A university research group studies predictive motion control and needs a small four-wheeled research rover with sensors. It builds the rovers itself, for its own experiments and for partner laboratories. Students drive and repair them with hand tools. The battery must come out without disturbing calibrated sensors. The rover works indoors on dry floors and turns on the spot. An emergency stop must cut motor power while the computer keeps logging.

It carries equipment the group already owns:
- Computer: 116 × 112 × 34 mm, VESA 75, 12–19 V.
- Laser scanner: 62 × 62 × 87.5 mm, four M3 on a 40 mm square below, 12 V.
- C-mount camera: 22 × 44 × 35 mm, two M3 24 mm apart below, with a 44 mm long fisheye lens and cap.
- Inertial unit: 30 × 25 × 9 mm, two M2.5 32 mm apart.

The group has a university workshop for machining, welding, sheet work and printing. It also buys from foundries, moulders, profile merchants, finishers and electronics houses.

| Need | Target or limit |
|---|---|
| Volume | 20 a year |
| Size, in every camera position | 450 long × 400 wide × 360 mm high |
| Mass without payload | 8.5 kg |
| Payload on top | 1 kg |
| Speed | 0.65 m/s |
| Turn on the spot | floor friction up to 1.0 |
| Standard test | circle of 0.75 m radius at 0.2 m/s |
| Ground clearance | 35 mm |
| Running time | 1.4 h at 45 W average, from a 14.8 V pack |
| Scanner view | 270°, unobstructed |
| Camera tilt, set by hand | 15° up and down |
| Hand on the top | 200 N down, 82 N sideways |
| Palm on the emergency stop | 100 N |
| Parts and material, without the group's equipment | 1,200 euros |

---

## What floor and hands ask

At the limits the rover weighs 8.5 + 1 = 9.5 kg, or 93 N. Two cases size it: turning on a grippy floor, and a hand on the top.

A hand pressing 200 N at the payload place, 64 mm behind the middle, puts 77 N on each rear wheel. With 23 N of weight, that makes 100 N.

| Choice | Taken | Rejected, and why |
|---|---|---|
| Turning | fixed wheels, the two sides at different speeds | steered wheels: to turn on the spot, each needs a pivot, and the pivots a steering drive |
| Wheels | 146 mm | 120 mm: with the same 58 mm body, clearance is 29 mm and speed 0.53 m/s |
| Motors | two, each with a belt to its second axle | four in line with their axles: even without pulleys, 354 mm inside, where the width limit leaves about 304 |
| Body | cut and bent sheet | moulded shell: its tool is spread over only 20 a year |
| Upper works | three posts | four corner posts: the front pair stands in the scanner's view |

## Torque to skid round

The wheels stand 118 mm fore and aft of the middle and 155 mm to each side, so 195 mm from the turning centre. One side needs 1.0 × 93 N × 0.073 m / 2 × 118/195 = 2.1 N m.

A 36 mm planetary gearmotor gives 2.2 N m at 85 rpm, and its driver limits it to 2.3 N m. On these wheels, 85 rpm is 0.65 m/s. The coupling is rated at 4.7 N m.

## Two long motors in one narrow body

From side wall to encoder cap, a drive takes 196 mm of the 254 mm between the walls. Two can't share an axle line. The left motor therefore drives the front axle and the right one the rear, which makes both sides the same assembly turned half round. Two motors rather than four also serve the price.

Each motor lies in line with its axle and turns it through an Oldham coupling, so belt pull stays off the gearbox shaft. A 570 mm 3GT belt, 9 mm wide, joins two 32-tooth pulleys. The plain loop needs 2 × 236 + 96 = 568 mm, and an idler takes up the rest. If the driven wheel lifts, the belt pulls 2.3 N m / 15.3 mm = 150 N. Tooth jump at that pull is to be tested.

## Axles that carry the wheels

Two 608 bearings sit 25 mm apart in a flanged housing. The wheel's middle is 20.5 mm outside the outer bearing's middle, so 100 N there loads that bearing with 100 × 45.5/25 = 182 N. The belt's 150 N, 14 mm inboard of the inner bearing's middle, loads that one with 150 × 39/25 = 234 N, before pretension.

At the outer bearing's middle, the 8 mm axle sees 100 N × 20.5 mm / 50 mm³ = 41 MPa, and at the inner one the belt gives 150 N × 14 mm / 50 mm³ = 42 MPa. A skidding turn, with 23 N × 155/195 = 18 N sideways at the floor, gives (23 × 20.5 + 18 × 73)/50 = 36 MPa. Tripled for fatigue at the land's sharp shoulder, that is 108, against roughly 240 for 303. A 12 mm land between the bearings locates the axle without a circlip groove.

The hub drives the bought wheel through a 14 mm hexagon. The wheel's 12 mm boss is 1 mm longer than hexagon and washer spigot together, so the nut always clamps it.

## A body without tooling

One 2 mm sheet forms floor, nose and tail. Two 3 mm walls close its sides and hold the housings. A 3 mm deck carries the posts.

| Pieces | Material | Process, and what it asks |
|---|---|---|
| Hull | 5052-H32, 2 mm | laser, roll; nose and tail of 29 mm outside radius |
| Side walls, deck | 6061-T6, 3 mm | laser, flat; the walls' housing holes are then bored |
| Brackets, trays, top plate, guards, hatch, cover, mast foot, upright | 5052-H32, 2 or 3 mm | laser and, except for hatch and cover, bend; inside radius 2 or 4 mm |
| Corner angles, posts | 6063-T6 profile | saw, drill |
| Housings, hubs, spacers | 6061-T6 | turn; hexagon milled on the hub |
| Post feet | 6061-T6 | mill, tap |
| Axles, wheel washers | stainless 303 | turn; keyway and flat milled on the axle |
| Battery pad, bumpers | foam | cut |
| Two circuit boards | FR4 | etched and soldered |

Bought: wheels, gearmotors, couplings, pulleys, belts, bearings, battery, switches, connectors and fasteners.

## Keeping 270° clear

The scanner is blind over 45° each side of straight back, and everything that rises through its view must stand there. The front post is on the centre line. The rear posts and the stop bracket reach 36° from straight back. The scanner's window starts at 166 mm, above the 146 mm tyres.

The camera sits above the scanner. Its tray turns on two screws, and two more clamp it in arc slots that end the travel at 20° each way. Fully down, the capped lens clears the scanner by about 5 mm. The lens asks 0.135 kg × 9.81 × 51 mm = 0.07 N m of the clamped joint, and the camera adds about 0.01.

## Hands on the top

The 2 mm top plate rests on the posts, with tabs screwed inside them. Under 200 N it carries about 7.7 N m across its middle: 75 MPa on average over 154 mm of plate, against a yield of roughly 190.

If one rear post took the whole sideways 82 N, its net section at the upper foot screws would see 34 MPa, against a yield of at least 170. The foot is weaker. Its two deck screws lie 6 mm from its inner edge, and each would pull 82 N × 201 mm / 6 mm / 2 = 1.4 kN. Over the foot's 20.6 mm width, the 3 mm deck would see 16.5 N m / 31 mm³ = 530 MPa, twice its yield. How far posts and deck spread this must be worked out before release; if too little, the corner angles, which end short of the feet, must run under them, with their legs on the walls cut clear of the housings' flanges.

The top is 303 mm up, and the tyres reach 166 mm to each side. On a floor that grips, a sideways push alone tips the rover at 93 N × 166/303 = 51 N, and at the estimated 7.0 kg without payload at 69 N × 166/303 = 38 N. To stand 82 N even at the full 93 N, the tyres would have to reach 82 × 303/93 = 267 mm, where the width limit allows 200. With the 200 N pressing down as well, it stands up to 269 N × 166/303 = 147 N.

## Power, stop and leads

The pack holds 14.8 V × 5.2 Ah = 77 Wh. Its 15 A fuse covers a peak draw of 9.4 A. The computer runs from the pack's voltage, and a converter makes 12 V for the scanner.

The stop button opens one loop with two effects: a switch cuts the motor supply, and a relay puts each motor on a 2.2 ohm brake resistor. The computer's supply is separate.

Belt guards keep wiring off the belts. Deck leads pass through grommets. The scanner's long leads are folded and tied on the deck, below its view.

## Building it and reaching in

1. Screw the belt guards into the hull.
2. Build each side on its wall, with angles, axle units, pulleys and belt. Slide it in and screw it from below.
3. Fit idlers and motors.
4. Dress the deck with both boards beneath it, and close the body.
5. Plug in from below, then close the hatch with the battery on it.
6. Raise posts, computer, top plate and sensors. Wheels go on last.

Four screws release the hatch with the pack and open the way to fuses and plugs. The deck and sensors stay put. The rover has to be lifted or laid over for this, so a socket on the deck takes the charger.

## Check against the brief

- **Volume:** met; no piece needs its own mould or die.
- **Size:** met; 382 × 350 mm, and 319 mm high with the capped camera fully up.
- **Mass:** estimated at 7.0 to 7.6 kg; to be weighed.
- **Payload:** met; 1 kg is a twentieth of the hand load.
- **Speed:** 0.65 m/s at the motor's rating, with no margin for its tolerance; to be measured.
- **Turning:** by sum, 2.1 of 2.2 N m at the mass limit, before belt and bearing losses; to be tested. A grippier floor can reach the driver's limit.
- **Circle:** the outer wheels need 32 rpm before slip, which the motors give; tracking is to be tested.
- **Clearance:** met; 41.8 mm under the screw heads.
- **Running time:** 63 of 77 Wh; to be tested.
- **Scanner view:** met.
- **Camera tilt:** met; 20° each way.
- **Hand on top:** the post holds by sum, and the plate on average; the peak under the palm is to be tested, and the deck at the feet isn't shown to hold. Missed if the 82 N comes without the 200 N: the rover tips at 38 to 51 N.
- **Palm on stop:** the bracket holds by sum; 18 MPa in the 3 mm shelf and 17 of shear in its cheek, against a yield of roughly 190. The deck at the left post's foot, which takes 100 N × 67.5 mm = 6.8 N m, is still to be calculated. The left rear wheel then carries about 106 N, little more than under the hand.
- **Emergency stop:** met by the circuit as specified, but its switch, relay and resistors have yet to be placed on the model's boards; to be tested on each rover.
- **Battery change:** met; no sensor mount is loosened.
- **Price:** not costed; to be summed against the 1,200 euros before release. Two motors, identical sides, bought wheels and untooled sheet serve it.

Open weak spots: there is no holding brake, so a stopped rover can creep on a ramp. If the buyer has ramps, a brake must be added. Driven against a wall that grips, it can climb: at friction 1.0 the front tyres lift at 93 N × 118/382 × 0.073 m = 2.1 N m a side, under the drivers' 2.3. Smooth bumpers beyond the tyres are needed, and aren't in the model yet. Only the bearings are sealed, which limits it to dry floors. The motor drivers' pins and current-limit setting must be checked against their data sheet before boards are ordered.

Before release, the buyer must say whether the rover has to stay upright under 82 N sideways with no hand pressing down. If it must, a greater width has to be agreed and the stance widened; the model still has the narrower stance, with tyres reaching 166 mm to each side.

design.py (build123d, millimetres) builds the pieces and their assembly, and ends with product, the parts list, where each made piece names the folder of its shop programs. Part 1 of 3:

FILE: design.py
"""Four-wheel skid-steer research rover. X points forward, Y to the left; the right side is the left one turned half round."""

import math

from build123d import *


# Stock and holes
SHEET, PLATE = 2, 3
BEND_R = {SHEET: 2, PLATE: 4}
CLEAR = {2.5: 2.9, 3: 3.4, 4: 4.5, 5: 5.5}
CLINCH = {2.5: (4.2, 6.3, 1.5), 3: (4.2, 6.3, 1.5), 4: (5.4, 7.9, 2)}  # hole, body, height of self-clinching nuts
LEAD_IN = 0.5

# Axes
TRACK, WHEELBASE = 310, 236
TYRE_D, TYRE_W = 146, 23
AXLE_X, AXLE_Z = WHEELBASE / 2, TYRE_D / 2
TILT_X, TILT_Z, TILT_RANGE = 67, 267, 20

# Hull
BODY_W, BODY_H = 260, 58
SEAM_X, SEAM_GAP = 112, 0.5  # the tail is rolled like the nose
DECK_T = PLATE  # it carries the posts
WALL_Y = BODY_W / 2 - PLATE
BELLY_Z, DECK_Z = AXLE_Z - BODY_H / 2, AXLE_Z + BODY_H / 2
FLOOR_Z, CEILING_Z = BELLY_Z + SHEET, DECK_Z - DECK_T
SKIN_W = 2 * WALL_Y - 0.4
ANGLE_LEG, ANGLE_L, ANGLE_GAUGE = 20, 174, 11
ANGLE_NUT_X = (-75, -48, 48, 75)
RIVET_X, RIVET_D, RIVET_HOLE = (-80, -68, 68, 80), 3, 3.1  # named by their grip as set, 6; the blanks are 3 x 10
RIVET_Z = (FLOOR_Z + ANGLE_GAUGE, CEILING_Z - ANGLE_GAUGE)
EDGE_SCREWS = [(s * x, s * (WALL_Y - ANGLE_GAUGE)) for s in (1, -1) for x in ANGLE_NUT_X]
HATCH, HATCH_R, HATCH_GAP = (156, 194), 15, 0.3  # the opening in the belly, for the battery, the fuses and the plugs
GUARD_Y, GUARD_L, GUARD_H, GUARD_FOOT = 82, 200, 49, 24.5
GUARD_NUTS, LEDGE_NUTS = [(x, 19.5) for x in (-88, 0, 88)], [(x, 10.5) for x in (-60, 60)]  # for the floor; for the hatch

# Axle unit, on two 608-2RS bearings of clearance C3: tight on the axle, a sliding fit in the housing
BEARINGS = {608: (8, 12.5, 22, 7), 625: (5, 8.5, 16, 5)}  # bore, inner ring, outside, width
AXLE_D, _, SEAT_BORE, BEARING_W = BEARINGS[608]  # the seat is H7
BEARING_SPAN = 25
HOUSING_L, BARREL_D, FLANGE_D, FLANGE_T = 37, 30, 44, 8
PILOT_D, PILOT_L, PILOT_PLAY, LIP_D, LIP_T, HOUSING_PCD = 26, 13, 0.05, 19, 2, 36
HOUSING_Y = WALL_Y + PILOT_L - HOUSING_L
OUTER_BEARING_Y = WALL_Y + PILOT_L - LIP_T - BEARING_W
INNER_BEARING_Y = OUTER_BEARING_Y - BEARING_SPAN
BORE_GROOVE_D, BORE_GROOVE_W = 23, 1.1  # DIN 472, 22 x 1
SPACER_D, SPACER_BORE, SPACER_L = 11.5, 8.1, 4  # between the inner bearing and the pulley
AXLE_Y, AXLE_L, LAND_D = 72, 103, 12  # its thread runs right through the wheel nut's nylon ring
JOURNAL_D, JOURNAL_L = 8.004, 6.5  # k5
SLIP_D, FLAT_DEPTH, HUB_FLAT_L, THREAD_L = 7.98, 0.5, 7, 17
KEY_W, KEY_L, KEYWAY_DEPTH, PULLEY_KEYWAY_DEPTH = 2, 16, 1.2, 1  # DIN 6885
LAND_Z = (INNER_BEARING_Y + BEARING_W - AXLE_Y, OUTER_BEARING_Y - AXLE_Y)

# Wheel
HUB_D, HUB_T, HUB_NOSE_L, HEX_AF, HEX_L = 22, 8, 3, 14, 8
HEX_TIP_D = 16.6  # turned before the flats are milled
HUB_Y = OUTER_BEARING_Y + BEARING_W
HUB_SCREW_Z = HUB_NOSE_L + HUB_T / 2
HUB_FLAT_Z = HUB_Y + HUB_SCREW_Z - AXLE_Y
TYRE_Y = (TRACK - TYRE_W) / 2
RIM_D, RIM_WALL = 92, 3
BOSS_D, BOSS_L, HEX_PLAY = 24, 12, 0.1  # in the tyre's middle, and 1 longer than hexagon and spigot, so that the nut always clamps it
WASHER_Y = (TRACK + BOSS_L) / 2
SPOKES, WINDOW_D, WINDOW_R, RIB, WEB_T, RING_R, DISH = 5, 24, 30, 2.4, 3, 24, 2
WASHER_D, WASHER_BORE, WASHER_T = 22, 8.4, 2
SPIGOT_D, SPIGOT_L = 13.8, 3  # it stiffens the washer, and centres it in the wheel
SHOULDER_R, DIMPLE_ROWS, DIMPLES, ROW_PITCH = 1.5, 5, 60, 3.8
DIMPLE_L, DIMPLE_W, DIMPLE_DEPTH = 5, 3.6, 1.2
PANEL_R, PANEL_W, PANEL_ARC, PANEL_DEPTH, SIDE_RING_R = 57, 7, 36, 0.5, 66  # sunk into each side of the tyre

# Link belt, 3GT, 9 wide
BELT_PITCH, BELT_W, BELT_BACK, PITCH_LINE = 3, 9, 1.2, 0.38
TOOTH_R, TOOTH_H, GROOVE_R, GROOVE_DEPTH = 0.8, 1.15, 0.95, 1.3
AXLE_TEETH, LINK_BELT_L = 32, 570
PULLEY_HUB_D, PULLEY_HUB, PULLEY_FACE, PULLEY_FLANGE = 20, 6, 11, 1
PULLEY_L = PULLEY_HUB + PULLEY_FACE + 2 * PULLEY_FLANGE
PULLEY_Y = INNER_BEARING_Y - SPACER_L - PULLEY_L
KEY_Z = PULLEY_Y + PULLEY_L / 2 - AXLE_Y
LINK_BELT_Y = PULLEY_Y + PULLEY_L - PULLEY_FLANGE - PULLEY_FACE / 2
IDLER_RISE, IDLER_TRAVEL, IDLER_SPACER_D, IDLER_SPACER_BORE = 9, 5, 8.4, 5.2
IDLER_WASHER_T = 1  # ISO 7089 M5, one on each side of the guard's slot
IDLER_SPACER_Y = GUARD_Y + SHEET + IDLER_WASHER_T
IDLER_SPACER_L = LINK_BELT_Y - BEARINGS[625][3] - IDLER_SPACER_Y

# Gearmotor, in line with its axle; an Oldham coupling keeps side loads off its shaft
COUPLING_D, COUPLING_HUB_L, DISC_T, DISC_BORE, TENON_W, TENON_H = 25, 12, 8, 10, 5, 3
CLAMP_SLIT, CLAMP_SCREW_R, CLAMP_SCREW_SEAT = 1, 8, 3
GEARBOX_D, GEARBOX_L, CAN_D, CAN_L, ENCODER_L = 36, 40, 35, 57, 15  # 36 mm planetary gearmotor
MOTOR_PCD, MOTOR_BOSS_D, MOTOR_BOSS_L, SHAFT_L = 28, 22, 2, 20
DISC_Y = PULLEY_Y - COUPLING_HUB_L - DISC_T
MOTOR_Y = DISC_Y - SHAFT_L
MOTOR_BRACKET_W, MOTOR_BRACKET_R, MOTOR_FOOT = 36, 19, 29
MOTOR_NUTS = [(x, 20) for x in (-28, -8)]

# Battery, on the hatch
BATTERY_X, BATTERY = 47, (46, 138, 37)
TRAY_W, TRAY_L, TRAY_H, TRAY_TAB_W, TRAY_TAB_H, TRAY_WALL_L = 53, 146, 22, 30, 17, 126
TRAY_NUTS = [(0, y) for y in (-52, 52)]
PAD_T, PAD_HOLE, STRAP_W, STRAP_T, STRAP_Y, STRAP_SLOT_Z, STRAP_SLOT_H = 5, 9, 20, 1.2, 35, 13, 3
BUMPER, BUMPER_T, BUMPER_Z = (26, 9), 3, 12  # squeezed by a third between the pack and the tray's tabs

# Boards: they hang under the deck, with their parts toward the hatch
BOARD_W, BOARD_T, BOARD_INSET, STANDOFF_L = 54, 1.6, 4, 8
POWER_BOARD_AT, POWER_BOARD_L, DRIVE_BOARD_AT, DRIVE_BOARD_L = (-22, 41), 68, (-28, -15), 80
BOARD_Z = DECK_Z - STANDOFF_L
CONNECTORS = {  # one kind for each job: name, width, depth and height of the header, height with its plug
    "Battery": ("XT30 2-way", 10.2, 5.2, 10.7, 20), "Switch": ("JST VH 2-way", 7.9, 8.5, 9.4, 17), "Charge": ("JST XH 3-way", 9.9, 5.8, 7, 10),
    "Stop": ("JST PH 2-way", 5.9, 4.5, 6, 8), "Scanner": ("JST XH 2-way", 7.4, 5.8, 7, 10), "Computer": ("Micro-Fit 2-way", 6.7, 7.4, 9.9, 18),
    "Rail": ("Mini-Fit 4-way", 9.6, 9.6, 12.8, 23), "Motor": ("Micro-Fit 6-way", 12.7, 7.4, 9.9, 18)}
HEADER_WALL, HEADER_FLOOR = 0.8, 2
HEAVY_PINS = {"Battery": (5, 2.7), "Switch": (3.96, 1.7)}  # pitch and hole of XT30 and JST VH
POWER_HEADERS = {"Battery": (29, 0, 90), "Switch": (-28.5, -13.5, 90), "Charge": (-18, -22.5, 0), "Stop": (-29, 6, 0),
                 "Scanner": (-28.5, 14, 0), "Computer": (-28.5, -3.5, 0), "Rail": (17, 20, 0)}  # x, y, turn
DRIVE_RAIL_HEADER, MOTOR_HEADERS = (5, -19.5, 0), [(-33, 11, 90), (-33, -11, 90)]
CONTROLLER_AT, CONTROLLER, CONTROLLER_RISE, CONTROLLER_ROWS = (22, 0), (18, 43), 2.5, 15.24  # Arduino Nano
MINI_USB, MINI_USB_DEPTH, MINI_USB_SHELL, MINI_USB_Y, MINI_USB_GRIP = (6.8, 3), 6, (7.7, 9, 4), 24, (11, 7.5, 22)

# Deck fittings
SWITCH_AT, SWITCH_HOLE = (-92, 66), (19.6, 13)  # for the rocker's latches in a 3 mm panel
JACK_AT, JACK_D = (-66, 68), 12  # GX12, which takes only the charger's plug
GROMMET_AT, GROMMET_HOLE, GROMMET_BORE, GROMMET_D = (-75, 42), 15, 11, 19
COVER_AT, COVER, COVER_R, COVER_SCREWS = (-31, -75), (86, 44), 15, [(x, y) for x in (-34, 34) for y in (-6.5, 6.5)]
PORT_AT, PORT = (-45, -66), (28, 20)  # under the cover, wide enough for the leads' plugs
CLIP_BORE, CLIP_RISE, CLIP_X, CLIP_Z = 4.5, 3.5, 45, 160
TIE_MOUNT_AT, TIE_AT, LEAD_D, FOLD_R = (-25, -107), (8, -49, 113), 4.5, 15

# Posts and top plate
POST, POST_WALL, POST_L = 25, 2, 199
REAR_POST_X, FRONT_POST_X = -97.5, 44  # the middle of the rear posts; the face of the front post
TOP_Z = DECK_Z + POST_L
FOOT_W, FOOT_L, FOOT_H, FOOT_CORNER = 20.6, 22, 28, 1
FOOT_SIDE_HOLES = [(6, 9), (16, 22)]  # from the web, above the deck
FOOT_BASE_HOLES, FOOT_TAP_DEPTH, FOOT_DRILL_DEPTH = [(-5.5, 16), (5.5, 16)], 10, 13
TAB_W, TAB_L, TAB_SCREW_Z = 19, 23, (292, 285)
TOP_REAR_X, TOP_CORNER, TOP_NOSE = -112, (REAR_POST_X + TAB_W / 2, 120), (29, 14)  # the slanted edges run into the tabs without a notch
MAST_FOOT_X, MAST_FOOT_W, TONGUE_H, RELIEF = (42, 111), 132, 25.5, 2.5
MAST_FOOT_SCREWS = [(x, y) for x in (48, 102) for y in (-59, 59)]
TONGUE_SCREW_Z = (112.5, 121.5)

# Stop button: on the left post, behind the top plate and open from above
STOP_AT, STOP_Z, STOP_D, STOP_HEAD_D, STOP_BODY_L = (-165, 112), 235, 16, 29, 26
STOP_SHELF_X, STOP_SHELF_IN, STOP_CHEEK_H, STOP_SCREW_Z = (-183, -112), 15, (20, 47), (218, 196)

# Sensor bracket and trays
BRACKET_SCREW_Z, WAIST_W, WAIST_Z = (155, 270), 28, 170
UPPER_W, UPPER_Z, EAR_TOP_Z, EAR_PEAK_X, EAR_X, EAR_R = 98, (250, 276), 282, 70, 92, 6
LOWER_W, LOWER_Z, LOWER_EAR_X = 86, (134, 158), 105
SHELF_X, SHELF_Z, SHELF_TIP_H = (45, 133), 129, 5
SHELF_SCREW_X, SHELF_SCREW_Z = (78, 98), 145
SHELF_WINDOW_X, SHELF_WINDOW = 57, (14, 40)  # for the scanner's leads
SCANNER_X, SCANNER_W, SCANNER_H, SCANNER_HOLES = 101, 62, 87.5, 40  # the square of four M3 under it
SCANNER_BASE_H, SCANNER_FRAME_Z, SCANNER_CAP_Z, WINDOW_CONE = 35, 74, 78, (48, 50)
CLAMP_R, CRADLE_X, CRADLE_Z, CRADLE_H = 14, (58, 92), 251, 27
CAMERA_X, CAMERA = 85, (22, 44, 35)
CAMERA_SCREW_Y = (-12, 12)
LENS_Z = CRADLE_Z + SHEET + CAMERA[2] / 2
LENS_STEPS = [(33, 5), (38, 7), (36, 1.5), (39, 7), (37, 1.5), (41, 12), (45, 10)]  # diameter, length
LENS_L = sum(length for _, length in LENS_STEPS)
CAP_GRIP = 0.2

# Computer and top fittings
COMPUTER_AT, COMPUTER, VESA = (-60, 162), (116, 34, 112), 75  # VESA 75 on the far face
LID_T, LOCK_SLOT_X, LOCK_SLOT = 2.5, -42, (7, 3)  # the seams of lid and base
UPRIGHT_X, UPRIGHT_Y, UPRIGHT_W, UPRIGHT_H, UPRIGHT_FOOT = -62, 4, 100, 125, 24
UPRIGHT_SCREWS = [(x, 17) for x in (-38, 0, 38)]
VESA_HOLES = [(COMPUTER_AT[0] + a * VESA / 2, COMPUTER_AT[1] + b * VESA / 2) for a in (-1, 1) for b in (-1, 1)]
USB, RJ45, DC_D, SOCKET_DEPTH, PLUG_GRIP = (4.5, 12), (8, 11.7), 5.5, 9, 0.04
PORT_Y, CAMERA_PORT_Z, DC_PORT_Z, LAN_PORT_Z, USB_PORT_Z = -20, 135, 122, 142, (163, 182)
USB_HUB_AT, USB_HUB, USB_HUB_PORTS = (-76, 205), (80, 20, 16), (-30, -8, 14)
IMU_AT, IMU = (-77, -77), (30, 25, 9)
IMU_SCREWS, IMU_EAR_T = [(-7, -16), (-7, 16)], 3
PATCH_AT, PATCH = (-64, 2), (51, 25, 1.5)

UP = (Align.CENTER, Align.CENTER, Align.MIN)
DOWN = (Align.CENTER, Align.CENTER, Align.MAX)


def sheet_section(corners, t):
    """The section of a sheet with square bends; the corners are those of its outside, counter-clockwise."""
    ways = [(Vector(b) - Vector(a)).normalized() for a, b in zip(corners, corners[1:])]
    left = [Vector(), *(Vector(-w.Y, w.X) * t for w in ways), Vector()]
    inside = [Vector(c) + a + b for c, a, b in zip(corners, left, left[1:])]
    with BuildSketch() as section:
        with BuildLine():
            for line, radius in (([Vector(c) for c in corners], BEND_R[t] + t), (inside, BEND_R[t])):
                here = line[0]
                for corner, before, after in zip(line[1:], ways, ways[1:]):
                    Line(here, corner - before * radius)
                    here = corner + after * radius
                    TangentArc(corner - before * radius, here, tangent=before)
                Line(here, line[-1])
            Line(corners[0], inside[0])
            Line(corners[-1], inside[-1])
        make_face()
    return section.sketch


def half_section(points):
    """A turned outline of (radius, height) points, ready to revolve about Z."""
    with BuildSketch(Plane.XZ) as section:
        with BuildLine():
            Polyline(*points, close=True)
        make_face()
    return section.sketch


def board_holes(length):
    return [(a * (length / 2 - BOARD_INSET), b * (BOARD_W / 2 - BOARD_INSET)) for a in (-1, 1) for b in (-1, 1)]


def square(pitch):
    return [(a * pitch / 2, b * pitch / 2) for a in (-1, 1) for b in (-1, 1)]


STANDOFFS = [(cx + x, cy + y) for (cx, cy), length in ((POWER_BOARD_AT, POWER_BOARD_L), (DRIVE_BOARD_AT, DRIVE_BOARD_L)) for x, y in board_holes(length)]
MOTOR_HOLES = square(MOTOR_PCD / math.sqrt(2))
MOTOR_BRACKET_SCREWS = [(s * (AXLE_X + x), s * (MOTOR_Y + y)) for s in (1, -1) for x, y in MOTOR_NUTS]
GUARD_SCREWS, HATCH_SCREWS = ([(s * x, s * (GUARD_Y + y)) for s in (1, -1) for x, y in nuts] for nuts in (GUARD_NUTS, LEDGE_NUTS))
TRAY_SCREWS = [(BATTERY_X + x, y) for x, y in TRAY_NUTS]
COVER_NUTS = [(COVER_AT[0] + x, COVER_AT[1] + y) for x, y in COVER_SCREWS]
FOOT_SCREWS = [(REAR_POST_X + x, s * (BODY_W / 2 - POST_WALL - y)) for s in (-1, 1) for x, y in FOOT_BASE_HOLES]
DECK_NUTS = MAST_FOOT_SCREWS + [(UPRIGHT_X + x, UPRIGHT_Y + y) for x, y in UPRIGHT_SCREWS]
HOUSING_SCREWS = square(HOUSING_PCD / math.sqrt(2))


# ---------------------------------------------------------------- hull

def make_hull():
    """Floor, nose and tail in one rolled sheet; the origin lies midway between the axles."""
    with BuildPart() as hull:
        with BuildSketch(Plane.XZ):
            SlotCenterToCenter(WHEELBASE, BODY_H)
            SlotCenterToCenter(WHEELBASE, BODY_H - 2 * SHEET, mode=Mode.SUBTRACT)
            Rectangle(2 * SEAM_X, BODY_H, align=(Align.CENTER, Align.MIN), mode=Mode.SUBTRACT)
        extrude(amount=SKIN_W / 2, both=True)
        with BuildSketch(Plane.XY.offset(-BODY_H / 2)):
            RectangleRounded(*HATCH, HATCH_R)
            with Locations(*EDGE_SCREWS, *GUARD_SCREWS):
                Circle(CLEAR[3] / 2)
            with Locations(*MOTOR_BRACKET_SCREWS):
                Circle(CLEAR[4] / 2)
        extrude(amount=SHEET, mode=Mode.SUBTRACT)
    return hull.part


def make_hatch():
    """It lies flush in the belly, on the belt guards' feet, and comes out with the battery."""
    with BuildPart() as hatch:
        with BuildSketch():
            RectangleRounded(*(size - 2 * HATCH_GAP for size in HATCH), HATCH_R)
            with Locations(*HATCH_SCREWS, *TRAY_SCREWS):
                Circle(CLEAR[3] / 2, mode=Mode.SUBTRACT)
        extrude(amount=SHEET)
    return hatch.part


def make_side_wall():
    """Y points down."""
    with BuildPart() as wall:
        with BuildSketch():
            SlotCenterToCenter(WHEELBASE, BODY_H)
            with Locations((-AXLE_X, 0), (AXLE_X, 0)):
                Circle(PILOT_D / 2, mode=Mode.SUBTRACT)
                with Locations(*HOUSING_SCREWS):
                    Circle(CLEAR[4] / 2, mode=Mode.SUBTRACT)
            with Locations(*[(x, AXLE_Z - z) for x in RIVET_X for z in RIVET_Z]):
                Circle(RIVET_HOLE / 2, mode=Mode.SUBTRACT)
        extrude(amount=PLATE)
    return wall.part


def make_corner_angle():
    """The leg along Y takes the clinch nuts, the leg along Z the rivets."""
    with BuildPart() as angle:
        with BuildSketch(Plane.YZ):
            Rectangle(ANGLE_LEG, PLATE, align=Align.MIN)
            Rectangle(PLATE, ANGLE_LEG, align=Align.MIN)
        extrude(amount=ANGLE_L / 2, both=True)
        with Locations(*[(x, ANGLE_GAUGE, 0) for x in ANGLE_NUT_X]):
            Hole(CLINCH[3][0] / 2)
        with Locations(*[Plane.XZ * Pos(x, ANGLE_GAUGE) for x in RIVET_X]):
            Hole(RIVET_HOLE / 2)
    return angle.part


def make_deck():
    with BuildPart() as deck:
        with BuildSketch():
            Rectangle(2 * (SEAM_X - SEAM_GAP), SKIN_W)
            for places, d in ((EDGE_SCREWS, CLEAR[3]), (FOOT_SCREWS, CLEAR[4]), (DECK_NUTS, CLINCH[4][0]), (STANDOFFS + COVER_NUTS, CLINCH[3][0]),
                              ([GROMMET_AT], GROMMET_HOLE), ([JACK_AT], JACK_D + 0.2)):
                with Locations(*places):
                    Circle(d / 2, mode=Mode.SUBTRACT)
            with Locations(SWITCH_AT):
                Rectangle(*SWITCH_HOLE, mode=Mode.SUBTRACT)
            with Locations(PORT_AT):
                RectangleRounded(*PORT, 5, mode=Mode.SUBTRACT)
        extrude(amount=DECK_T)
    return deck.part


def make_deck_cover():
    """It closes the cable port and carries its grommet."""
    with BuildPart() as cover:
        with BuildSketch():
            RectangleRounded(*COVER, COVER_R)
            with Locations(*COVER_SCREWS):
                Circle(CLEAR[3] / 2, mode=Mode.SUBTRACT)
            with Locations(Vector(PORT_AT) - Vector(COVER_AT)):
                Circle(GROMMET_HOLE / 2, mode=Mode.SUBTRACT)
        extrude(amount=SHEET)
    return cover.part


# ---------------------------------------------------------------- axle unit and wheel

def make_bearing_housing():
    """Z runs outward from the inboard end. The axle slides in with both bearings on it, and lies between the lip and a circlip."""
    seat, barrel, flange, pilot, c = SEAT_BORE / 2, BARREL_D / 2, FLANGE_D / 2, (PILOT_D - PILOT_PLAY) / 2, LEAD_IN
    face, groove = HOUSING_L - PILOT_L, INNER_BEARING_Y - HOUSING_Y
    with BuildPart() as housing:
        revolve(half_section([
            (seat + c, 0), (barrel - c, 0), (barrel, c), (barrel, face - FLANGE_T), (flange - c, face - FLANGE_T), (flange, face - FLANGE_T + c),
            (flange, face - c), (flange - c, face), (pilot, face), (pilot, HOUSING_L - c), (pilot - c, HOUSING_L),
            (LIP_D / 2, HOUSING_L), (LIP_D / 2, HOUSING_L - LIP_T), (seat, HOUSING_L - LIP_T), (seat, c)]), Axis.Z)
        with Locations((0, 0, groove)):
            Cylinder(BORE_GROOVE_D / 2, BORE_GROOVE_W, align=DOWN, mode=Mode.SUBTRACT)
        with Locations(*HOUSING_SCREWS):
            Hole(4 / 2)
    return housing.part


def make_axle():
    """Z runs outward: seat of coupling and pulley, two journals with a land between them, hub seat, M8 thread."""
    slip, seat, journal, land, c = SLIP_D / 2, AXLE_D / 2, JOURNAL_D / 2, LAND_D / 2, LEAD_IN
    (inner, outer), thread = LAND_Z, AXLE_L - THREAD_L
    with BuildPart() as axle:
        revolve(half_section([
            (0, 0), (slip - c, 0), (slip, c), (slip, inner - BEARING_W), (journal, inner - JOURNAL_L), (journal, inner), (land, inner),
            (land, outer), (journal, outer), (journal, outer + JOURNAL_L), (slip, outer + BEARING_W), (slip, thread), (seat, thread),
            (seat, AXLE_L - 2 * c), (seat - 2 * c, AXLE_L), (0, AXLE_L)]), Axis.Z)
        with Locations((seat, 0, HUB_FLAT_Z)):
            Box(2 * FLAT_DEPTH, AXLE_D, HUB_FLAT_L, mode=Mode.SUBTRACT)
        with BuildSketch(Plane.YZ.offset(seat - KEYWAY_DEPTH)):
            with Locations((0, KEY_Z)):
                SlotOverall(KEY_L, KEY_W, rotation=90)
        extrude(amount=KEY_W, mode=Mode.SUBTRACT)
    return axle.part


def make_key():
    with BuildPart() as key:
        with BuildSketch(Plane.YZ):
            SlotOverall(KEY_L, KEY_W, rotation=90)
        extrude(amount=KEY_W)
    return key.part


def make_ring(outside, bore, length):
    with BuildPart() as ring:
        Cylinder(outside / 2, length, align=UP)
        Hole(bore / 2)
    return ring.part


def make_bearing_spacer():
    return make_ring(SPACER_D, SPACER_BORE, SPACER_L)


def make_idler_spacer():
    return make_ring(IDLER_SPACER_D, IDLER_SPACER_BORE, IDLER_SPACER_L)


def make_wheel_washer():
    with BuildPart() as washer:
        Cylinder(WASHER_D / 2, WASHER_T, align=UP)
        Cylinder(SPIGOT_D / 2, SPIGOT_L, align=DOWN)
        ends = washer.edges().sort_by(Axis.Z)
        chamfer([ends[0], ends[-1]], LEAD_IN)
        Hole(WASHER_BORE / 2)
    return washer.part


def make_wheel_hub():
    """A nose that bears on the outer bearing, a flange with a set screw for the axle's flat, and a hexagon that drives the wheel."""
    nose, flange, tip, bore, c = LAND_D / 2, HUB_D / 2, HEX_TIP_D / 2, AXLE_D / 2, LEAD_IN
    seat = HUB_NOSE_L + HUB_T
    top = seat + HEX_L
    with BuildPart() as hub:
        revolve(half_section([
            (bore + c, 0), (nose, 0), (nose, HUB_NOSE_L), (flange - c, HUB_NOSE_L), (flange, HUB_NOSE_L + c), (flange, seat), (tip, seat), (tip, top - 1), (tip - 1, top),
            (bore, top), (bore, c)]), Axis.Z)
        with BuildSketch(Plane.XY.offset(seat)):
            Circle(flange)
            RegularPolygon(HEX_AF / 2, 6, major_radius=False, mode=Mode.SUBTRACT)
        extrude(amount=HEX_L, mode=Mode.SUBTRACT)
        with Locations(Plane.YZ * Pos(0, HUB_SCREW_Z)):
            Cylinder(4 / 2, HUB_D, align=UP, mode=Mode.SUBTRACT)
    return hub.part


def make_wheel_centre():
    """Five round windows, and between them five spokes; both faces are alike. Z = 0 is the tyre's inner face."""
    rim, inside, boss = RIM_D / 2, RIM_D / 2 - RIM_WALL, BOSS_D / 2
    seat = (TYRE_W - BOSS_L) / 2
    with BuildPart() as centre:
        revolve(half_section([
            (0, seat), (boss, seat), (inside, DISH), (inside + 1, 0), (rim, 0),
            (rim, TYRE_W), (inside + 1, TYRE_W), (inside, TYRE_W - DISH), (boss, seat + BOSS_L), (0, seat + BOSS_L)]), Axis.Z)
        with PolarLocations(WINDOW_R, SPOKES):
            Hole(WINDOW_D / 2)
        with BuildSketch(mode=Mode.PRIVATE) as pockets:
            Circle(inside - 0.2)
            Circle(RING_R + RIB / 2, mode=Mode.SUBTRACT)
            Circle(RING_R - RIB / 2)
            Circle(boss + RIB, mode=Mode.SUBTRACT)
            with PolarLocations(WINDOW_R, SPOKES):
                Circle(WINDOW_D / 2 + RIB, mode=Mode.SUBTRACT)
            fillet(pockets.vertices().filter_by(lambda v: abs(v.Y) > 1), 1)
        for way in (-1, 1):
            extrude(Pos(0, 0, seat + (BOSS_L + way * WEB_T) / 2) * pockets.sketch, amount=TYRE_W, dir=(0, 0, way), mode=Mode.SUBTRACT)
        with BuildSketch():
            RegularPolygon((HEX_AF + HEX_PLAY) / 2, 6, major_radius=False)
        extrude(amount=TYRE_W, both=True, mode=Mode.SUBTRACT)
        mouths = centre.edges().filter_by(GeomType.LINE).filter_by(lambda e: math.hypot(e.center().X, e.center().Y) < boss).group_by(Axis.Z)
        chamfer(mouths[0] + mouths[-1], LEAD_IN)
    return centre.part


def make_tyre():
    """Solid rubber, moulded on the rim, with staggered diamond dimples; a ring and two panels on each side."""
    bore, tread = RIM_D / 2, TYRE_D / 2
    with BuildPart(mode=Mode.PRIVATE) as dimple:
        with BuildSketch(Plane.YZ.offset(tread + DIMPLE_DEPTH / 4)):
            Polygon(*[(0.625 * u, 0.625 * v) for u, v in ((DIMPLE_L, 0), (0, DIMPLE_W), (-DIMPLE_L, 0), (0, -DIMPLE_W))], align=None)
        loft([*dimple.pending_faces, Vertex(tread - DIMPLE_DEPTH, 0, 0)], ruled=True)
    with BuildPart() as tyre:
        revolve(half_section([(bore, 0), (tread, 0), (tread, TYRE_W), (bore, TYRE_W)]), Axis.Z)
        fillet(tyre.edges().filter_by(GeomType.CIRCLE).sort_by(SortBy.RADIUS)[-2:], SHOULDER_R)
        with BuildSketch(Plane.XY, Plane.XY.offset(TYRE_W - PANEL_DEPTH)):
            Circle(SIDE_RING_R + PANEL_DEPTH)
            Circle(SIDE_RING_R - PANEL_DEPTH, mode=Mode.SUBTRACT)
            for middle in (90, 270):
                SlotArc(Edge.make_circle(PANEL_R, start_angle=middle - PANEL_ARC / 2, end_angle=middle + PANEL_ARC / 2), PANEL_W)
        extrude(amount=PANEL_DEPTH, mode=Mode.SUBTRACT)
        with Locations(*[Pos(0, 0, TYRE_W / 2 + (row - (DIMPLE_ROWS - 1) / 2) * ROW_PITCH) * Rot(0, 0, (k + row % 2 / 2 + 0.25) * 360 / DIMPLES)
                         for row in range(DIMPLE_ROWS) for k in range(DIMPLES)]):
            add(dimple.part, mode=Mode.SUBTRACT)
    return tyre.part


# ---------------------------------------------------------------- drive

def pitch_radius(teeth):
    return teeth * BELT_PITCH / (2 * math.pi)


def belt_run(wheels, out=0.0):
    """The belt's line, `out` outside its pitch line, counter-clockwise round (x, y, radius) wheels; a negative radius bears on its back."""
    spans = []
    for (x0, y0, r0), (x1, y1, r1) in zip(wheels, wheels[1:] + wheels[:1]):
        heading = math.atan2(y1 - y0, x1 - x0) + math.asin((r0 - r1) / math.hypot(x1 - x0, y1 - y0))
        normal = Vector(math.sin(heading), -math.cos(heading))
        spans.append(Edge.make_line(Vector(x0, y0) + normal * (r0 + out), Vector(x1, y1) + normal * (r1 + out)))
    return [e for a, b in zip(spans, spans[1:] + spans[:1]) for e in (a, Edge.make_tangent_arc(a @ 1, a % 1, b @ 0))]


LINK_WHEELS = [(0, 0, pitch_radius(AXLE_TEETH)), (-WHEELBASE, 0, pitch_radius(AXLE_TEETH)),
               (-AXLE_X, -IDLER_RISE, -(BEARINGS[625][2] / 2 + BELT_BACK - PITCH_LINE))]


def belt_teeth(wheels, length):
    """Each tooth's place on the pitch line and the way it points; one tooth lies on +X of the first wheel."""
    run = belt_run(wheels)
    total, count, teeth = sum(e.length for e in run), length // BELT_PITCH, []
    first = total - wheels[0][2] * math.atan2((run[0] @ 0).Y, (run[0] @ 0).X)
    for k in range(count):
        along = (first + k * total / count) % total
        for edge in run:
            if along <= edge.length:
                way = edge % (along / edge.length)
                teeth.append((edge @ (along / edge.length), Vector(-way.Y, way.X)))
                break
            along -= edge.length
    return teeth


def mesh_angle(wheels, length):
    """How far the second wheel is turned so that its grooves take the belt's teeth."""
    x, y, _ = wheels[1]
    place = min((p for p, _ in belt_teeth(wheels, length)), key=lambda p: p.X)
    return math.degrees(math.atan2(place.Y - y, place.X - x)) % 360 - 180


def make_belt(wheels, length):
    with BuildPart() as belt:
        with BuildSketch():
            make_face(belt_run(wheels, BELT_BACK - PITCH_LINE))
            make_face(belt_run(wheels, -PITCH_LINE), mode=Mode.SUBTRACT)
            with Locations(*[place + way * (PITCH_LINE + TOOTH_H - TOOTH_R) for place, way in belt_teeth(wheels, length)]):
                Circle(TOOTH_R)
        extrude(amount=BELT_W / 2, both=True)
    return belt.part


def make_pulley():
    """Flanged 3GT pulley with a keyway, and a set screw over the key."""
    tip = pitch_radius(AXLE_TEETH) - PITCH_LINE
    with BuildPart() as pulley:
        Cylinder(PULLEY_HUB_D / 2, PULLEY_HUB, align=UP)
        with Locations((0, 0, PULLEY_HUB), (0, 0, PULLEY_L - PULLEY_FLANGE)):
            Cylinder(round(tip) + 3, PULLEY_FLANGE, align=UP)
        with BuildSketch(Plane.XY.offset(PULLEY_HUB + PULLEY_FLANGE)):
            Circle(tip)
            with PolarLocations(tip - GROOVE_DEPTH + GROOVE_R, AXLE_TEETH):
                Circle(GROOVE_R, mode=Mode.SUBTRACT)
        extrude(amount=PULLEY_FACE)
        Hole(AXLE_D / 2)
        Box(AXLE_D / 2 + PULLEY_KEYWAY_DEPTH, KEY_W, PULLEY_L, align=(Align.MIN, Align.CENTER, Align.MIN), mode=Mode.SUBTRACT)
        with Locations(Plane.YZ * Pos(0, PULLEY_HUB / 2)):
            Cylinder(4 / 2, PULLEY_HUB_D, align=UP, mode=Mode.SUBTRACT)
    return pulley.part


CLAMP_SCREW_AT = Plane.YZ.offset(CLAMP_SCREW_SEAT).location * Pos(CLAMP_SCREW_R, COUPLING_HUB_L / 2)


def make_coupling_hub():
    """A slit hub that a screw draws tight on its shaft; the tenon lies along X."""
    with BuildPart() as hub:
        Cylinder(COUPLING_D / 2, COUPLING_HUB_L, align=UP)
        with BuildSketch(Plane.XY.offset(COUPLING_HUB_L)):
            Circle(COUPLING_D / 2)
            Rectangle(COUPLING_D + 1, TENON_W, mode=Mode.INTERSECT)
        extrude(amount=TENON_H)
        Hole(AXLE_D / 2)
        Box(CLAMP_SLIT, COUPLING_D, COUPLING_HUB_L, align=(Align.CENTER, Align.MIN, Align.MIN), mode=Mode.SUBTRACT)
        with Locations(CLAMP_SCREW_AT):
            Cylinder(6 / 2, COUPLING_D, align=UP, mode=Mode.SUBTRACT)
            Cylinder(CLEAR[3] / 2, CLAMP_SCREW_SEAT, align=DOWN, mode=Mode.SUBTRACT)
            Cylinder(3 / 2, COUPLING_D, align=DOWN, mode=Mode.SUBTRACT)
    return hub.part


def make_coupling_disc():
    """Its two slots cross: the lower takes the motor's tenon, the upper the axle's."""
    with BuildPart() as disc:
        Cylinder(COUPLING_D / 2, DISC_T, align=UP)
        Hole(DISC_BORE / 2)
        Box(TENON_W, COUPLING_D + 1, TENON_H, align=UP, mode=Mode.SUBTRACT)
        with Locations((0, 0, DISC_T)):
            Box(COUPLING_D + 1, TENON_W, TENON_H, align=DOWN, mode=Mode.SUBTRACT)
    return disc.part


def make_gearmotor():
    """Gearbox, motor and encoder cap; the origin lies in the middle of the face."""
    with BuildPart() as motor:
        Cylinder(GEARBOX_D / 2, GEARBOX_L, align=DOWN)
        Cylinder(CAN_D / 2, GEARBOX_L + CAN_L, align=DOWN)
        Cylinder(CAN_D / 2 - 0.5, GEARBOX_L + CAN_L + ENCODER_L, align=DOWN)
        fillet(motor.edges().sort_by(Axis.Z)[0], 2)
        Cylinder(MOTOR_BOSS_D / 2, MOTOR_BOSS_L, align=UP)
        chamfer(motor.edges().sort_by(Axis.Z)[-1], LEAD_IN)
        Cylinder(AXLE_D / 2 + 0.02, 2 * 10, mode=Mode.SUBTRACT)
        with Locations(*MOTOR_HOLES):
            Cylinder(3 / 2, 6, align=DOWN, mode=Mode.SUBTRACT)
    return motor.part


def make_gearmotor_shaft():
    with BuildPart() as shaft:
        with Locations((0, 0, SHAFT_L)):
            Cylinder(AXLE_D / 2, SHAFT_L + 9.9, align=DOWN)
        chamfer(shaft.edges().sort_by(Axis.Z)[-1], LEAD_IN)
        with Locations((0, AXLE_D / 2, SHAFT_L)):
            Box(AXLE_D, 2 * FLAT_DEPTH, 15, align=DOWN, mode=Mode.SUBTRACT)
    return shaft.part


def make_motor_bracket():
    """The foot stands on the flat floor, and the round end reaches into the nose. The origin lies under the shaft, in the motor's face."""
    rise = AXLE_Z - FLOOR_Z
    with BuildPart() as bracket:
        extrude(Plane.YZ * sheet_section([(0, rise + MOTOR_BRACKET_R), (0, 0), (MOTOR_FOOT, 0)], PLATE), amount=MOTOR_BRACKET_W, dir=(-1, 0, 0))
        fillet(bracket.edges().filter_by(Axis.Y).group_by(Axis.Z)[-1].group_by(Axis.X)[0] + bracket.edges().filter_by(Axis.Z).group_by(Axis.Y)[-1], 4)
        with Locations(Plane.XZ * Pos(0, rise)):
            Cylinder(MOTOR_BRACKET_R, PLATE, align=DOWN)
            Hole(MOTOR_BOSS_D / 2 + 0.1)
            with Locations(*MOTOR_HOLES):
                Hole(CLEAR[3] / 2)
        with Locations(*MOTOR_NUTS):
            Hole(CLINCH[4][0] / 2)
    return bracket.part


def make_belt_guard():
    """It keeps the wiring off the belt, carries the idler in an open slot, and is the hatch's ledge. The origin lies on the floor, in the inboard face."""
    with BuildPart() as guard:
        extrude(Plane.YZ * sheet_section([(0, GUARD_H), (0, 0), (GUARD_FOOT, 0)], SHEET), amount=GUARD_L / 2, both=True)
        with BuildSketch(Plane.XZ):
            SlotCenterPoint((0, GUARD_H), (0, AXLE_Z + IDLER_RISE - IDLER_TRAVEL - FLOOR_Z), CLEAR[5])
        extrude(amount=-SHEET, mode=Mode.SUBTRACT)
        fillet(guard.edges().filter_by(Axis.Y).group_by(Axis.Z)[-1] + guard.edges().filter_by(Axis.Z).group_by(Axis.Y)[-1], 2)
        with Locations(*GUARD_NUTS, *LEDGE_NUTS):
            Hole(CLINCH[3][0] / 2)
    return guard.part


# ---------------------------------------------------------------- battery and boards

def make_battery_tray():
    w, l = TRAY_W / 2, TRAY_L / 2
    with BuildPart() as tray:
        extrude(Plane.XZ * sheet_section([(-w, TRAY_H), (-w, 0), (w, 0), (w, TRAY_H)], SHEET), amount=TRAY_WALL_L / 2, both=True)
        fillet(tray.edges().filter_by(Axis.X).group_by(Axis.Z)[-1], 3)
        extrude(Plane.YZ * sheet_section([(-l, TRAY_TAB_H), (-l, 0), (l, 0), (l, TRAY_TAB_H)], SHEET), amount=TRAY_TAB_W / 2, both=True)
        with BuildSketch(Plane.YZ):
            with Locations((-STRAP_Y, STRAP_SLOT_Z), (STRAP_Y, STRAP_SLOT_Z)):
                SlotCenterToCenter(STRAP_W + 1, STRAP_SLOT_H)
        extrude(amount=w, both=True, mode=Mode.SUBTRACT)
        with Locations(*TRAY_NUTS):
            Hole(CLINCH[3][0] / 2)
    return tray.part


def make_battery_pad():
    with BuildPart() as pad:
        with BuildSketch():
            RectangleRounded(BATTERY[0] - 4, TRAY_WALL_L, 3)
            with Locations(*TRAY_NUTS):
                Circle(PAD_HOLE / 2, mode=Mode.SUBTRACT)
        extrude(amount=PAD_T)
    return pad.part


def make_battery_bumper():
    with BuildPart() as bumper:
        with BuildSketch():
            RectangleRounded(*BUMPER, 2)
        extrude(amount=BUMPER_T)
    return bumper.part


def make_battery():
    with BuildPart() as battery:
        Box(*BATTERY, align=UP)
        fillet(battery.edges().filter_by(Axis.Y), 2)
    return battery.part


def make_battery_strap():
    """Over the pack, out through the tray's slots and folded back on itself. The origin is the tray's."""
    pack, top, wall, t = BATTERY[0] / 2, SHEET + PAD_T + BATTERY[2], TRAY_W / 2, STRAP_T
    bar = STRAP_SLOT_Z + STRAP_SLOT_H / 2
    with BuildPart() as strap:
        with BuildSketch(Plane.XZ):
            Polygon((0, top), (pack - 1, top), (pack, top - 1), (pack, bar - t), (wall + t, bar - t), (wall + t, TRAY_H + 1), (pack + 2 * t, TRAY_H + 7),
                    (pack + 2 * t, top - 4), (pack + t, top - 4), (pack + t, top - 0.5), (pack - 0.5, top + t), (0, top + t), align=None)
            Polygon((pack + t, bar), (wall, bar), (wall, TRAY_H + 0.5), (pack + t, TRAY_H + 6.5), align=None, mode=Mode.SUBTRACT)
            mirror(about=Plane.YZ)
        extrude(amount=STRAP_W / 2, both=True)
    return strap.part


def make_board(length):
    with BuildPart() as board:
        with BuildSketch():
            Rectangle(length, BOARD_W)
            with Locations(*board_holes(length)):
                Circle(3.2 / 2, mode=Mode.SUBTRACT)
        extrude(amount=BOARD_T)
    return board.part


def make_power_board():
    with BuildPart() as board:
        add(make_board(POWER_BOARD_L))
        for job, (pitch, hole) in HEAVY_PINS.items():
            x, y, turn = POWER_HEADERS[job]
            with Locations(Pos(x, y) * Rot(0, 0, turn)), GridLocations(pitch, 0, 2, 1):
                Hole(hole / 2)
    return board.part


def make_drive_board():
    return make_board(DRIVE_BOARD_L)


def header_mouth(job, grip=0.0):
    """The keyed outline that a header and its plug share."""
    _, width, depth, _, _ = CONNECTORS[job]
    with BuildSketch() as mouth:
        Rectangle(width - 2 * HEADER_WALL + grip, depth - 2 * HEADER_WALL + grip)
        chamfer(mouth.vertices().group_by(Axis.X)[0], 1)
    return mouth.sketch


def make_header(job):
    _, width, depth, height, _ = CONNECTORS[job]
    with BuildPart() as header:
        Box(width, depth, height, align=UP)
        extrude(Pos(0, 0, HEADER_FLOOR) * header_mouth(job), amount=height, mode=Mode.SUBTRACT)
    return header.part


def make_header_plug(job):
    """The origin is its header's."""
    _, width, depth, height, mated = CONNECTORS[job]
    with BuildPart() as plug:
        extrude(Pos(0, 0, HEADER_FLOOR) * header_mouth(job, PLUG_GRIP), amount=height - HEADER_FLOOR)
        with Locations((0, 0, height)):
            Box(width, depth, mated - height, align=UP)
    return plug.part


MINI_USB_AT = Pos(0, MINI_USB_Y, CONTROLLER_RISE + BOARD_T + MINI_USB_SHELL[2] / 2) * Rot(-90, 0, 0)


def make_controller():
    """A module on two rows of pins; its USB socket faces +Y."""
    shell_w, shell_l, shell_h = MINI_USB_SHELL
    with BuildPart() as controller:
        with GridLocations(CONTROLLER_ROWS, 0, 2, 1):
            Box(2.5, 38, CONTROLLER_RISE, align=UP)
        with Locations((0, 0, CONTROLLER_RISE)):
            Box(*CONTROLLER, BOARD_T, align=UP)
            Box(7, 7, BOARD_T + 1, rotation=(0, 0, 45), align=UP)
        with Locations(MINI_USB_AT):
            Box(shell_w, shell_h, shell_l, align=DOWN)
            Box(*MINI_USB, MINI_USB_DEPTH, align=DOWN, mode=Mode.SUBTRACT)
    return controller.part


# ---------------------------------------------------------------- posts and top plate

def post_section():
    """A channel with its web on Y = 0, open toward +Y."""
    with BuildSketch() as section:
        Rectangle(POST, POST, align=(Align.CENTER, Align.MIN))
        with Locations((0, POST_WALL)):
            Rectangle(POST - 2 * POST_WALL, POST, align=(Align.CENTER, Align.MIN), mode=Mode.SUBTRACT)
    return section.sketch


def make_rear_post():
    with BuildPart() as post:
        extrude(post_section(), amount=POST_L)
        with Locations(*[Plane.YZ * Pos(POST_WALL + y, z) for y, z in FOOT_SIDE_HOLES]):
            Hole(CLEAR[4] / 2)
        with Locations(*[Plane.XZ * Pos(0, z - DECK_Z) for z in TAB_SCREW_Z]):
            Hole(CLEAR[3] / 2)
    return post.part


def make_left_post():
    """A rear post with two more holes, for the stop button's bracket."""
    with BuildPart() as post:
        add(make_rear_post())
        with Locations(*[Plane.XZ * Pos(0, z - DECK_Z) for z in STOP_SCREW_Z]):
            Hole(CLINCH[4][0] / 2)
    return post.part


def make_stop_bracket():
    """A cheek on the left post with a shelf bent in behind it. The origin lies on the shelf, in the button's axis."""
    (rear, front), post, (tip, root) = (x - STOP_AT[0] for x in STOP_SHELF_X), REAR_POST_X - STOP_AT[0], STOP_CHEEK_H
    cheek, step = BODY_W / 2 + PLATE - STOP_AT[1], BEND_R[PLATE] + PLATE + RELIEF
    with BuildPart() as bracket:
        extrude(Plane.YZ.offset(rear) * sheet_section([(cheek, -tip), (cheek, 0), (-STOP_SHELF_IN, 0)], PLATE), amount=front - rear, dir=(1, 0, 0))
        fillet(bracket.edges().filter_by(Axis.Z).group_by(Axis.Y)[0], EAR_R)
        with BuildSketch(Plane.XZ.offset(-cheek)) as side:
            Polygon((rear, -tip), (front, -root), (post + POST / 2, -root), (post + POST / 2, -step), (rear, -step), align=None)
            fillet(side.vertices().group_by(Axis.X)[-1], 3)
            with Locations(*[(post, z - STOP_Z) for z in STOP_SCREW_Z]):
                Circle(CLEAR[4] / 2, mode=Mode.SUBTRACT)
        extrude(amount=PLATE)
        Hole(STOP_D / 2 + 0.1)
    return bracket.part


def make_front_post():
    with BuildPart() as post:
        extrude(post_section(), amount=POST_L)
        with Locations(*[Plane.XZ * Pos(0, z - DECK_Z) for z in TONGUE_SCREW_Z + BRACKET_SCREW_Z]):
            Hole(CLINCH[4][0] / 2)
        with Locations(*[Plane.XZ * Pos(0, z - DECK_Z) for z in TAB_SCREW_Z]):
            Hole(CLEAR[3] / 2)
    return post.part


def make_post_foot():
    """A tapped block inside the rear post; Y = 0 lies against the web."""
    with BuildPart() as foot:
        Box(FOOT_W, FOOT_L, FOOT_H, align=(Align.CENTER, Align.MIN, Align.MIN))
        chamfer(foot.edges().filter_by(Axis.Z), FOOT_CORNER)
        chamfer(foot.edges().group_by(Axis.Z)[-1], LEAD_IN)
        with Locations(*[Plane.YZ * Pos(y, z) for y, z in FOOT_SIDE_HOLES]):
            Hole(4 / 2)
        with Locations(*FOOT_BASE_HOLES):
            Cylinder(4 / 2, FOOT_TAP_DEPTH, align=UP, mode=Mode.SUBTRACT)
            Cylinder(3.3 / 2, FOOT_DRILL_DEPTH, align=UP, mode=Mode.SUBTRACT)
    return foot.part


def make_mast_foot():
    """A plate on the deck with a tongue for the front post. The origin lies in the post's face."""
    rear, front = (x - FRONT_POST_X for x in MAST_FOOT_X)
    root = BEND_R[SHEET] + SHEET + RELIEF
    with BuildPart() as foot:
        with BuildSketch():
            with Locations(((rear + front) / 2, 0)):
                RectangleRounded(front - rear, MAST_FOOT_W, 3)
            with Locations((root, 0)):
                Rectangle(2 * root, POST + 2 * RELIEF, align=(Align.MAX, Align.CENTER), mode=Mode.SUBTRACT)
            with Locations(*[(x - FRONT_POST_X, y) for x, y in MAST_FOOT_SCREWS]):
                Circle(CLEAR[4] / 2, mode=Mode.SUBTRACT)
        extrude(amount=SHEET)
        extrude(Plane.XZ * sheet_section([(0, TONGUE_H), (0, 0), (2 * root, 0)], SHEET), amount=POST / 2, both=True)
        fillet(foot.edges().filter_by(Axis.X).group_by(Axis.Z)[-1], 3)
        with Locations(*[Plane.YZ * Pos(0, z - DECK_Z) for z in TONGUE_SCREW_Z]):
            Hole(CLEAR[4] / 2)
    return foot.part


POSTS = [Pos(REAR_POST_X, -BODY_W / 2), Pos(REAR_POST_X, BODY_W / 2) * Rot(0, 0, 180), Pos(FRONT_POST_X, 0) * Rot(0, 0, 90)]


def make_top_plate():
    """A triangle that lies on the posts, with a tab bent down inside each. Z = 0 is its underside."""
    (corner_x, corner_y), (nose_x, nose_y) = TOP_CORNER, TOP_NOSE
    with BuildPart(mode=Mode.PRIVATE) as tab:
        extrude(Plane.YZ * sheet_section([(POST, SHEET), (POST_WALL, SHEET), (POST_WALL, SHEET - TAB_L)], SHEET), amount=TAB_W / 2, both=True)
        fillet(tab.edges().filter_by(Axis.Y).group_by(Axis.Z)[0], 3)
        with Locations(*[Plane.XZ * Pos(0, z - TOP_Z) for z in TAB_SCREW_Z]):
            Hole(CLINCH[3][0] / 2)
    with BuildPart() as plate:
        with BuildSketch() as outline:
            Polygon((TOP_REAR_X, -corner_y), (corner_x, -corner_y), (nose_x, -nose_y), (nose_x, nose_y), (corner_x, corner_y), (TOP_REAR_X, corner_y), align=None)
            fillet(outline.vertices().group_by(Axis.X)[0], 2)
            with Locations(*[(IMU_AT[0] + x, IMU_AT[1] + y) for x, y in IMU_SCREWS]):
                Circle(CLINCH[2.5][0] / 2, mode=Mode.SUBTRACT)
        extrude(amount=SHEET)
        with Locations(*POSTS):
            add(tab.part)
    return plate.part


# ---------------------------------------------------------------- sensor bracket and trays

def make_sensor_bracket():
    """A back plate with two pairs of ears, the upper for the camera and the lower for the scanner. X = 0 lies on the post, Z = 0 on the floor."""
    ear, peak, lower_ear, bend = EAR_X - FRONT_POST_X, EAR_PEAK_X - FRONT_POST_X, LOWER_EAR_X - FRONT_POST_X, BEND_R[SHEET] + SHEET
    upper, lower, waist = UPPER_W / 2, LOWER_W / 2, WAIST_W / 2
    with BuildPart() as bracket:
        extrude(Plane.XY.offset(UPPER_Z[0]) * sheet_section([(ear, upper), (0, upper), (0, -upper), (ear, -upper)], SHEET), amount=EAR_TOP_Z - UPPER_Z[0], dir=(0, 0, 1))
        with BuildSketch(Plane.XZ) as side:
            Polygon((0, UPPER_Z[0]), (ear, UPPER_Z[0]), (ear, EAR_TOP_Z), (peak, EAR_TOP_Z), (bend, UPPER_Z[1]), (0, UPPER_Z[1]), align=None)
            fillet(side.vertices().group_by(Axis.X)[-1].sort_by(Axis.Y)[-1], EAR_R)
            fillet(side.vertices().group_by(Axis.X)[-1].sort_by(Axis.Y)[0], SHEET)
        extrude(amount=upper, both=True, mode=Mode.INTERSECT)
        with BuildSketch(Plane.YZ) as back:
            Polygon((lower - bend, LOWER_Z[1]), (waist, WAIST_Z), (waist, UPPER_Z[0]), (-waist, UPPER_Z[0]), (-waist, WAIST_Z), (bend - lower, LOWER_Z[1]), align=None)
            fillet(back.vertices().group_by(Axis.Y)[1], EAR_R)
        extrude(amount=SHEET)
        extrude(Plane.XY.offset(LOWER_Z[0]) * sheet_section([(lower_ear, lower), (0, lower), (0, -lower), (lower_ear, -lower)], SHEET), amount=LOWER_Z[1] - LOWER_Z[0], dir=(0, 0, 1))
        fillet(bracket.edges().filter_by(Axis.Y).group_by(Axis.X)[-1], EAR_R)
        with Locations(*[Plane.YZ * Pos(0, z) for z in BRACKET_SCREW_Z], *[Plane.XZ * Pos(x - FRONT_POST_X, TILT_Z) for x in (TILT_X, TILT_X + CLAMP_R)]):
            Hole(CLEAR[4] / 2)
        with Locations(*[Plane.XZ * Pos(x - FRONT_POST_X, SHELF_SCREW_Z) for x in SHELF_SCREW_X]):
            Hole(CLINCH[4][0] / 2)
    return bracket.part

def make_scanner_tray():
    """The origin lies under the scanner's middle."""
    (rear, front), w, h = (x - SCANNER_X for x in SHELF_X), LOWER_W / 2 + SHEET, LOWER_Z[1] - SHELF_Z
    with BuildPart() as tray:
        extrude(Plane.YZ.offset(rear) * sheet_section([(-w, h), (-w, 0), (w, 0), (w, h)], SHEET), amount=front - rear, dir=(1, 0, 0))
        with BuildSketch(Plane.XZ) as side:
            Polygon((rear, 0), (front, 0), (front, SHELF_TIP_H), (LOWER_EAR_X - SCANNER_X, h), (rear, h), align=None)
            fillet(side.vertices().group_by(Axis.Y)[-1], SHEET)
            with Locations(*[(x - SCANNER_X, SHELF_SCREW_Z - SHELF_Z) for x in SHELF_SCREW_X]):
                Circle(CLEAR[4] / 2, mode=Mode.SUBTRACT)
        extrude(amount=w, both=True, mode=Mode.INTERSECT)
        with BuildSketch():
            with Locations(*square(SCANNER_HOLES)):
                Circle(CLEAR[3] / 2)
            with Locations((SHELF_WINDOW_X - SCANNER_X, 0)):
                SlotOverall(*SHELF_WINDOW[::-1], rotation=90)
        extrude(amount=SHEET, mode=Mode.SUBTRACT)
    return tray.part


def make_camera_tray():
    """The origin lies on the tilt axis; the arc slots take the clamp screws and end the travel."""
    (rear, front), w, low = (x - TILT_X for x in CRADLE_X), UPPER_W / 2 - SHEET, CRADLE_Z - TILT_Z
    overrun = math.degrees((CLEAR[4] - 4) / 2 / CLAMP_R)
    with BuildPart() as tray:
        extrude(Plane.YZ.offset(rear) * sheet_section([(-w, low + CRADLE_H), (-w, low), (w, low), (w, low + CRADLE_H)], SHEET), amount=front - rear, dir=(1, 0, 0))
        fillet(tray.edges().filter_by(Axis.Y).group_by(Axis.Z)[-1], EAR_R)
        with BuildSketch(Plane.XZ):
            Circle(4.3 / 2)
            SlotArc(Edge.make_circle(CLAMP_R, start_angle=overrun - TILT_RANGE, end_angle=TILT_RANGE - overrun), CLEAR[4])
        extrude(amount=w, both=True, mode=Mode.SUBTRACT)
        with Locations(*[(CAMERA_X - TILT_X, y) for y in CAMERA_SCREW_Y]):
            Hole(CLEAR[3] / 2)
    return tray.part


def make_computer_upright():
    """The origin lies on the deck, in the face that carries the computer."""
    with BuildPart() as upright:
        extrude(Plane.YZ * sheet_section([(0, UPRIGHT_H), (0, 0), (UPRIGHT_FOOT, 0)], PLATE), amount=UPRIGHT_W / 2, both=True)
        fillet(upright.edges().filter_by(Axis.Y).group_by(Axis.Z)[-1] + upright.edges().filter_by(Axis.Z).group_by(Axis.Y)[-1], 3)
        with Locations(*UPRIGHT_SCREWS, *[Plane.XZ * Pos(x - UPRIGHT_X, z - DECK_Z) for x, z in VESA_HOLES]):
            Hole(CLEAR[4] / 2)
    return upright.part


# ---------------------------------------------------------------- bought units

def make_scanner():
    """Base and optical window of the laser scanner."""
    with BuildPart() as scanner:
        Box(SCANNER_W, SCANNER_W, SCANNER_BASE_H, align=UP)
        chamfer(scanner.edges().filter_by(Axis.Z), 4)
        chamfer(scanner.edges().group_by(Axis.Z)[-1], 2)
        with Locations((0, 0, SCANNER_BASE_H / 2)):
            with Locations(*[Rot(0, 0, a) * Pos(SCANNER_W / 2, 0) for a in (0, 90, 270)]):
                Box(1, SCANNER_W, 0.8, mode=Mode.SUBTRACT)
        with Locations((0, 0, SCANNER_BASE_H)):
            with Locations(*square(SCANNER_W - 15)):
                Cylinder(3, 2.5, align=DOWN, mode=Mode.SUBTRACT)
                Cylinder(2.2, 2.5, align=DOWN)
            Cylinder(WINDOW_CONE[0] / 2 + 2, 1.5, align=UP)
            Cone(WINDOW_CONE[0] / 2, WINDOW_CONE[1] / 2, SCANNER_FRAME_Z - SCANNER_BASE_H, align=UP)
            with Locations((-SCANNER_W / 2 + 11, 0)):
                Box(16, 36, SCANNER_FRAME_Z - SCANNER_BASE_H, align=UP)
        with Locations(*square(SCANNER_HOLES)):
            Cylinder(3 / 2, 6, align=UP, mode=Mode.SUBTRACT)
    return scanner.part


def scanner_head():
    with BuildSketch() as head:
        RectangleRounded(SCANNER_W - 2, SCANNER_W - 2, 17)
    return head.sketch


def make_scanner_frame():
    """The cast frame on the window, with a lug at each corner."""
    with BuildPart() as frame:
        extrude(scanner_head(), amount=-4.5)
        Cylinder(WINDOW_CONE[1] / 2 + 0.5, 4.5, align=DOWN, mode=Mode.SUBTRACT)
        Box(SCANNER_W, 26, 4.5, align=DOWN, mode=Mode.SUBTRACT)
        Box(26, SCANNER_W, 4.5, align=DOWN, mode=Mode.SUBTRACT)
        with Locations((-SCANNER_W / 2 + 11, 0)):
            Box(17, 37, 4.5, align=DOWN, mode=Mode.SUBTRACT)
        extrude(scanner_head(), amount=SCANNER_CAP_Z - SCANNER_FRAME_Z)
    return frame.part


def make_scanner_cap():
    height = SCANNER_H - SCANNER_CAP_Z
    with BuildPart() as cap:
        extrude(scanner_head(), amount=height - 3)
        fillet(cap.edges().group_by(Axis.Z)[-1], 2.5)
        with BuildSketch(Plane.XY.offset(height - 3)):
            RectangleRounded(SCANNER_W - 9, SCANNER_W - 9, 14)
        extrude(amount=3, taper=45)
        with BuildSketch(Plane.XY.offset(height)):
            RectangleRounded(24, 32, 2)
        extrude(amount=-0.5, mode=Mode.SUBTRACT)
    return cap.part


def make_camera():
    """X is the optical axis; the origin lies in the middle of the underside."""
    depth, _, height = CAMERA
    with BuildPart() as camera:
        Box(*CAMERA, align=UP)
        chamfer(camera.edges().filter_by(Axis.X), 1)
        with Locations(Plane.YZ.offset(depth / 2) * Pos(0, height / 2)):
            Cylinder(25.4 / 2, 5, align=DOWN, mode=Mode.SUBTRACT)  # C mount
            with GridLocations(36, 27, 2, 2):
                Cylinder(1.8, 1, align=DOWN, mode=Mode.SUBTRACT)
        with Locations(Plane.YZ.offset(-depth / 2) * Pos(USB[1], height / 2)):
            Box(*USB, SOCKET_DEPTH, align=UP, mode=Mode.SUBTRACT)
        with Locations(*[(0, y) for y in CAMERA_SCREW_Y]):
            Cylinder(3 / 2, 5, align=UP, mode=Mode.SUBTRACT)
    return camera.part


def make_lens():
    """Fisheye lens with iris and focus rings and a lock screw; Z = 0 is the C-mount flange."""
    with BuildPart() as lens:
        Cylinder(25.4 / 2, 4, align=DOWN)
        z = 0
        for d, length in LENS_STEPS:
            with Locations((0, 0, z)):
                Cylinder(d / 2, length, align=UP)
            z += length
        with Locations(Plane.XZ * Pos(0, LENS_L - 14)):
            Cylinder(1.5, 24, align=DOWN)
            with Locations((0, 0, -22.5)):
                Cylinder(3, 5, align=DOWN)
    return lens.part


def make_lens_cap():
    """Z = 0 is the lens's front."""
    bore, skirt = (LENS_STEPS[-1][0] - CAP_GRIP) / 2, LENS_STEPS[-1][1]
    with BuildPart() as cap:
        revolve(half_section([(bore, -skirt), (bore + 2, -skirt), (bore + 2, 1), (bore + 1, 2), (18, 3), (17, 8), (15.5, 9.5), (0, 9.5),
                              (0, 8), (15.5, 8), (16.5, 0), (bore, 0)]), Axis.Z)
    return cap.part
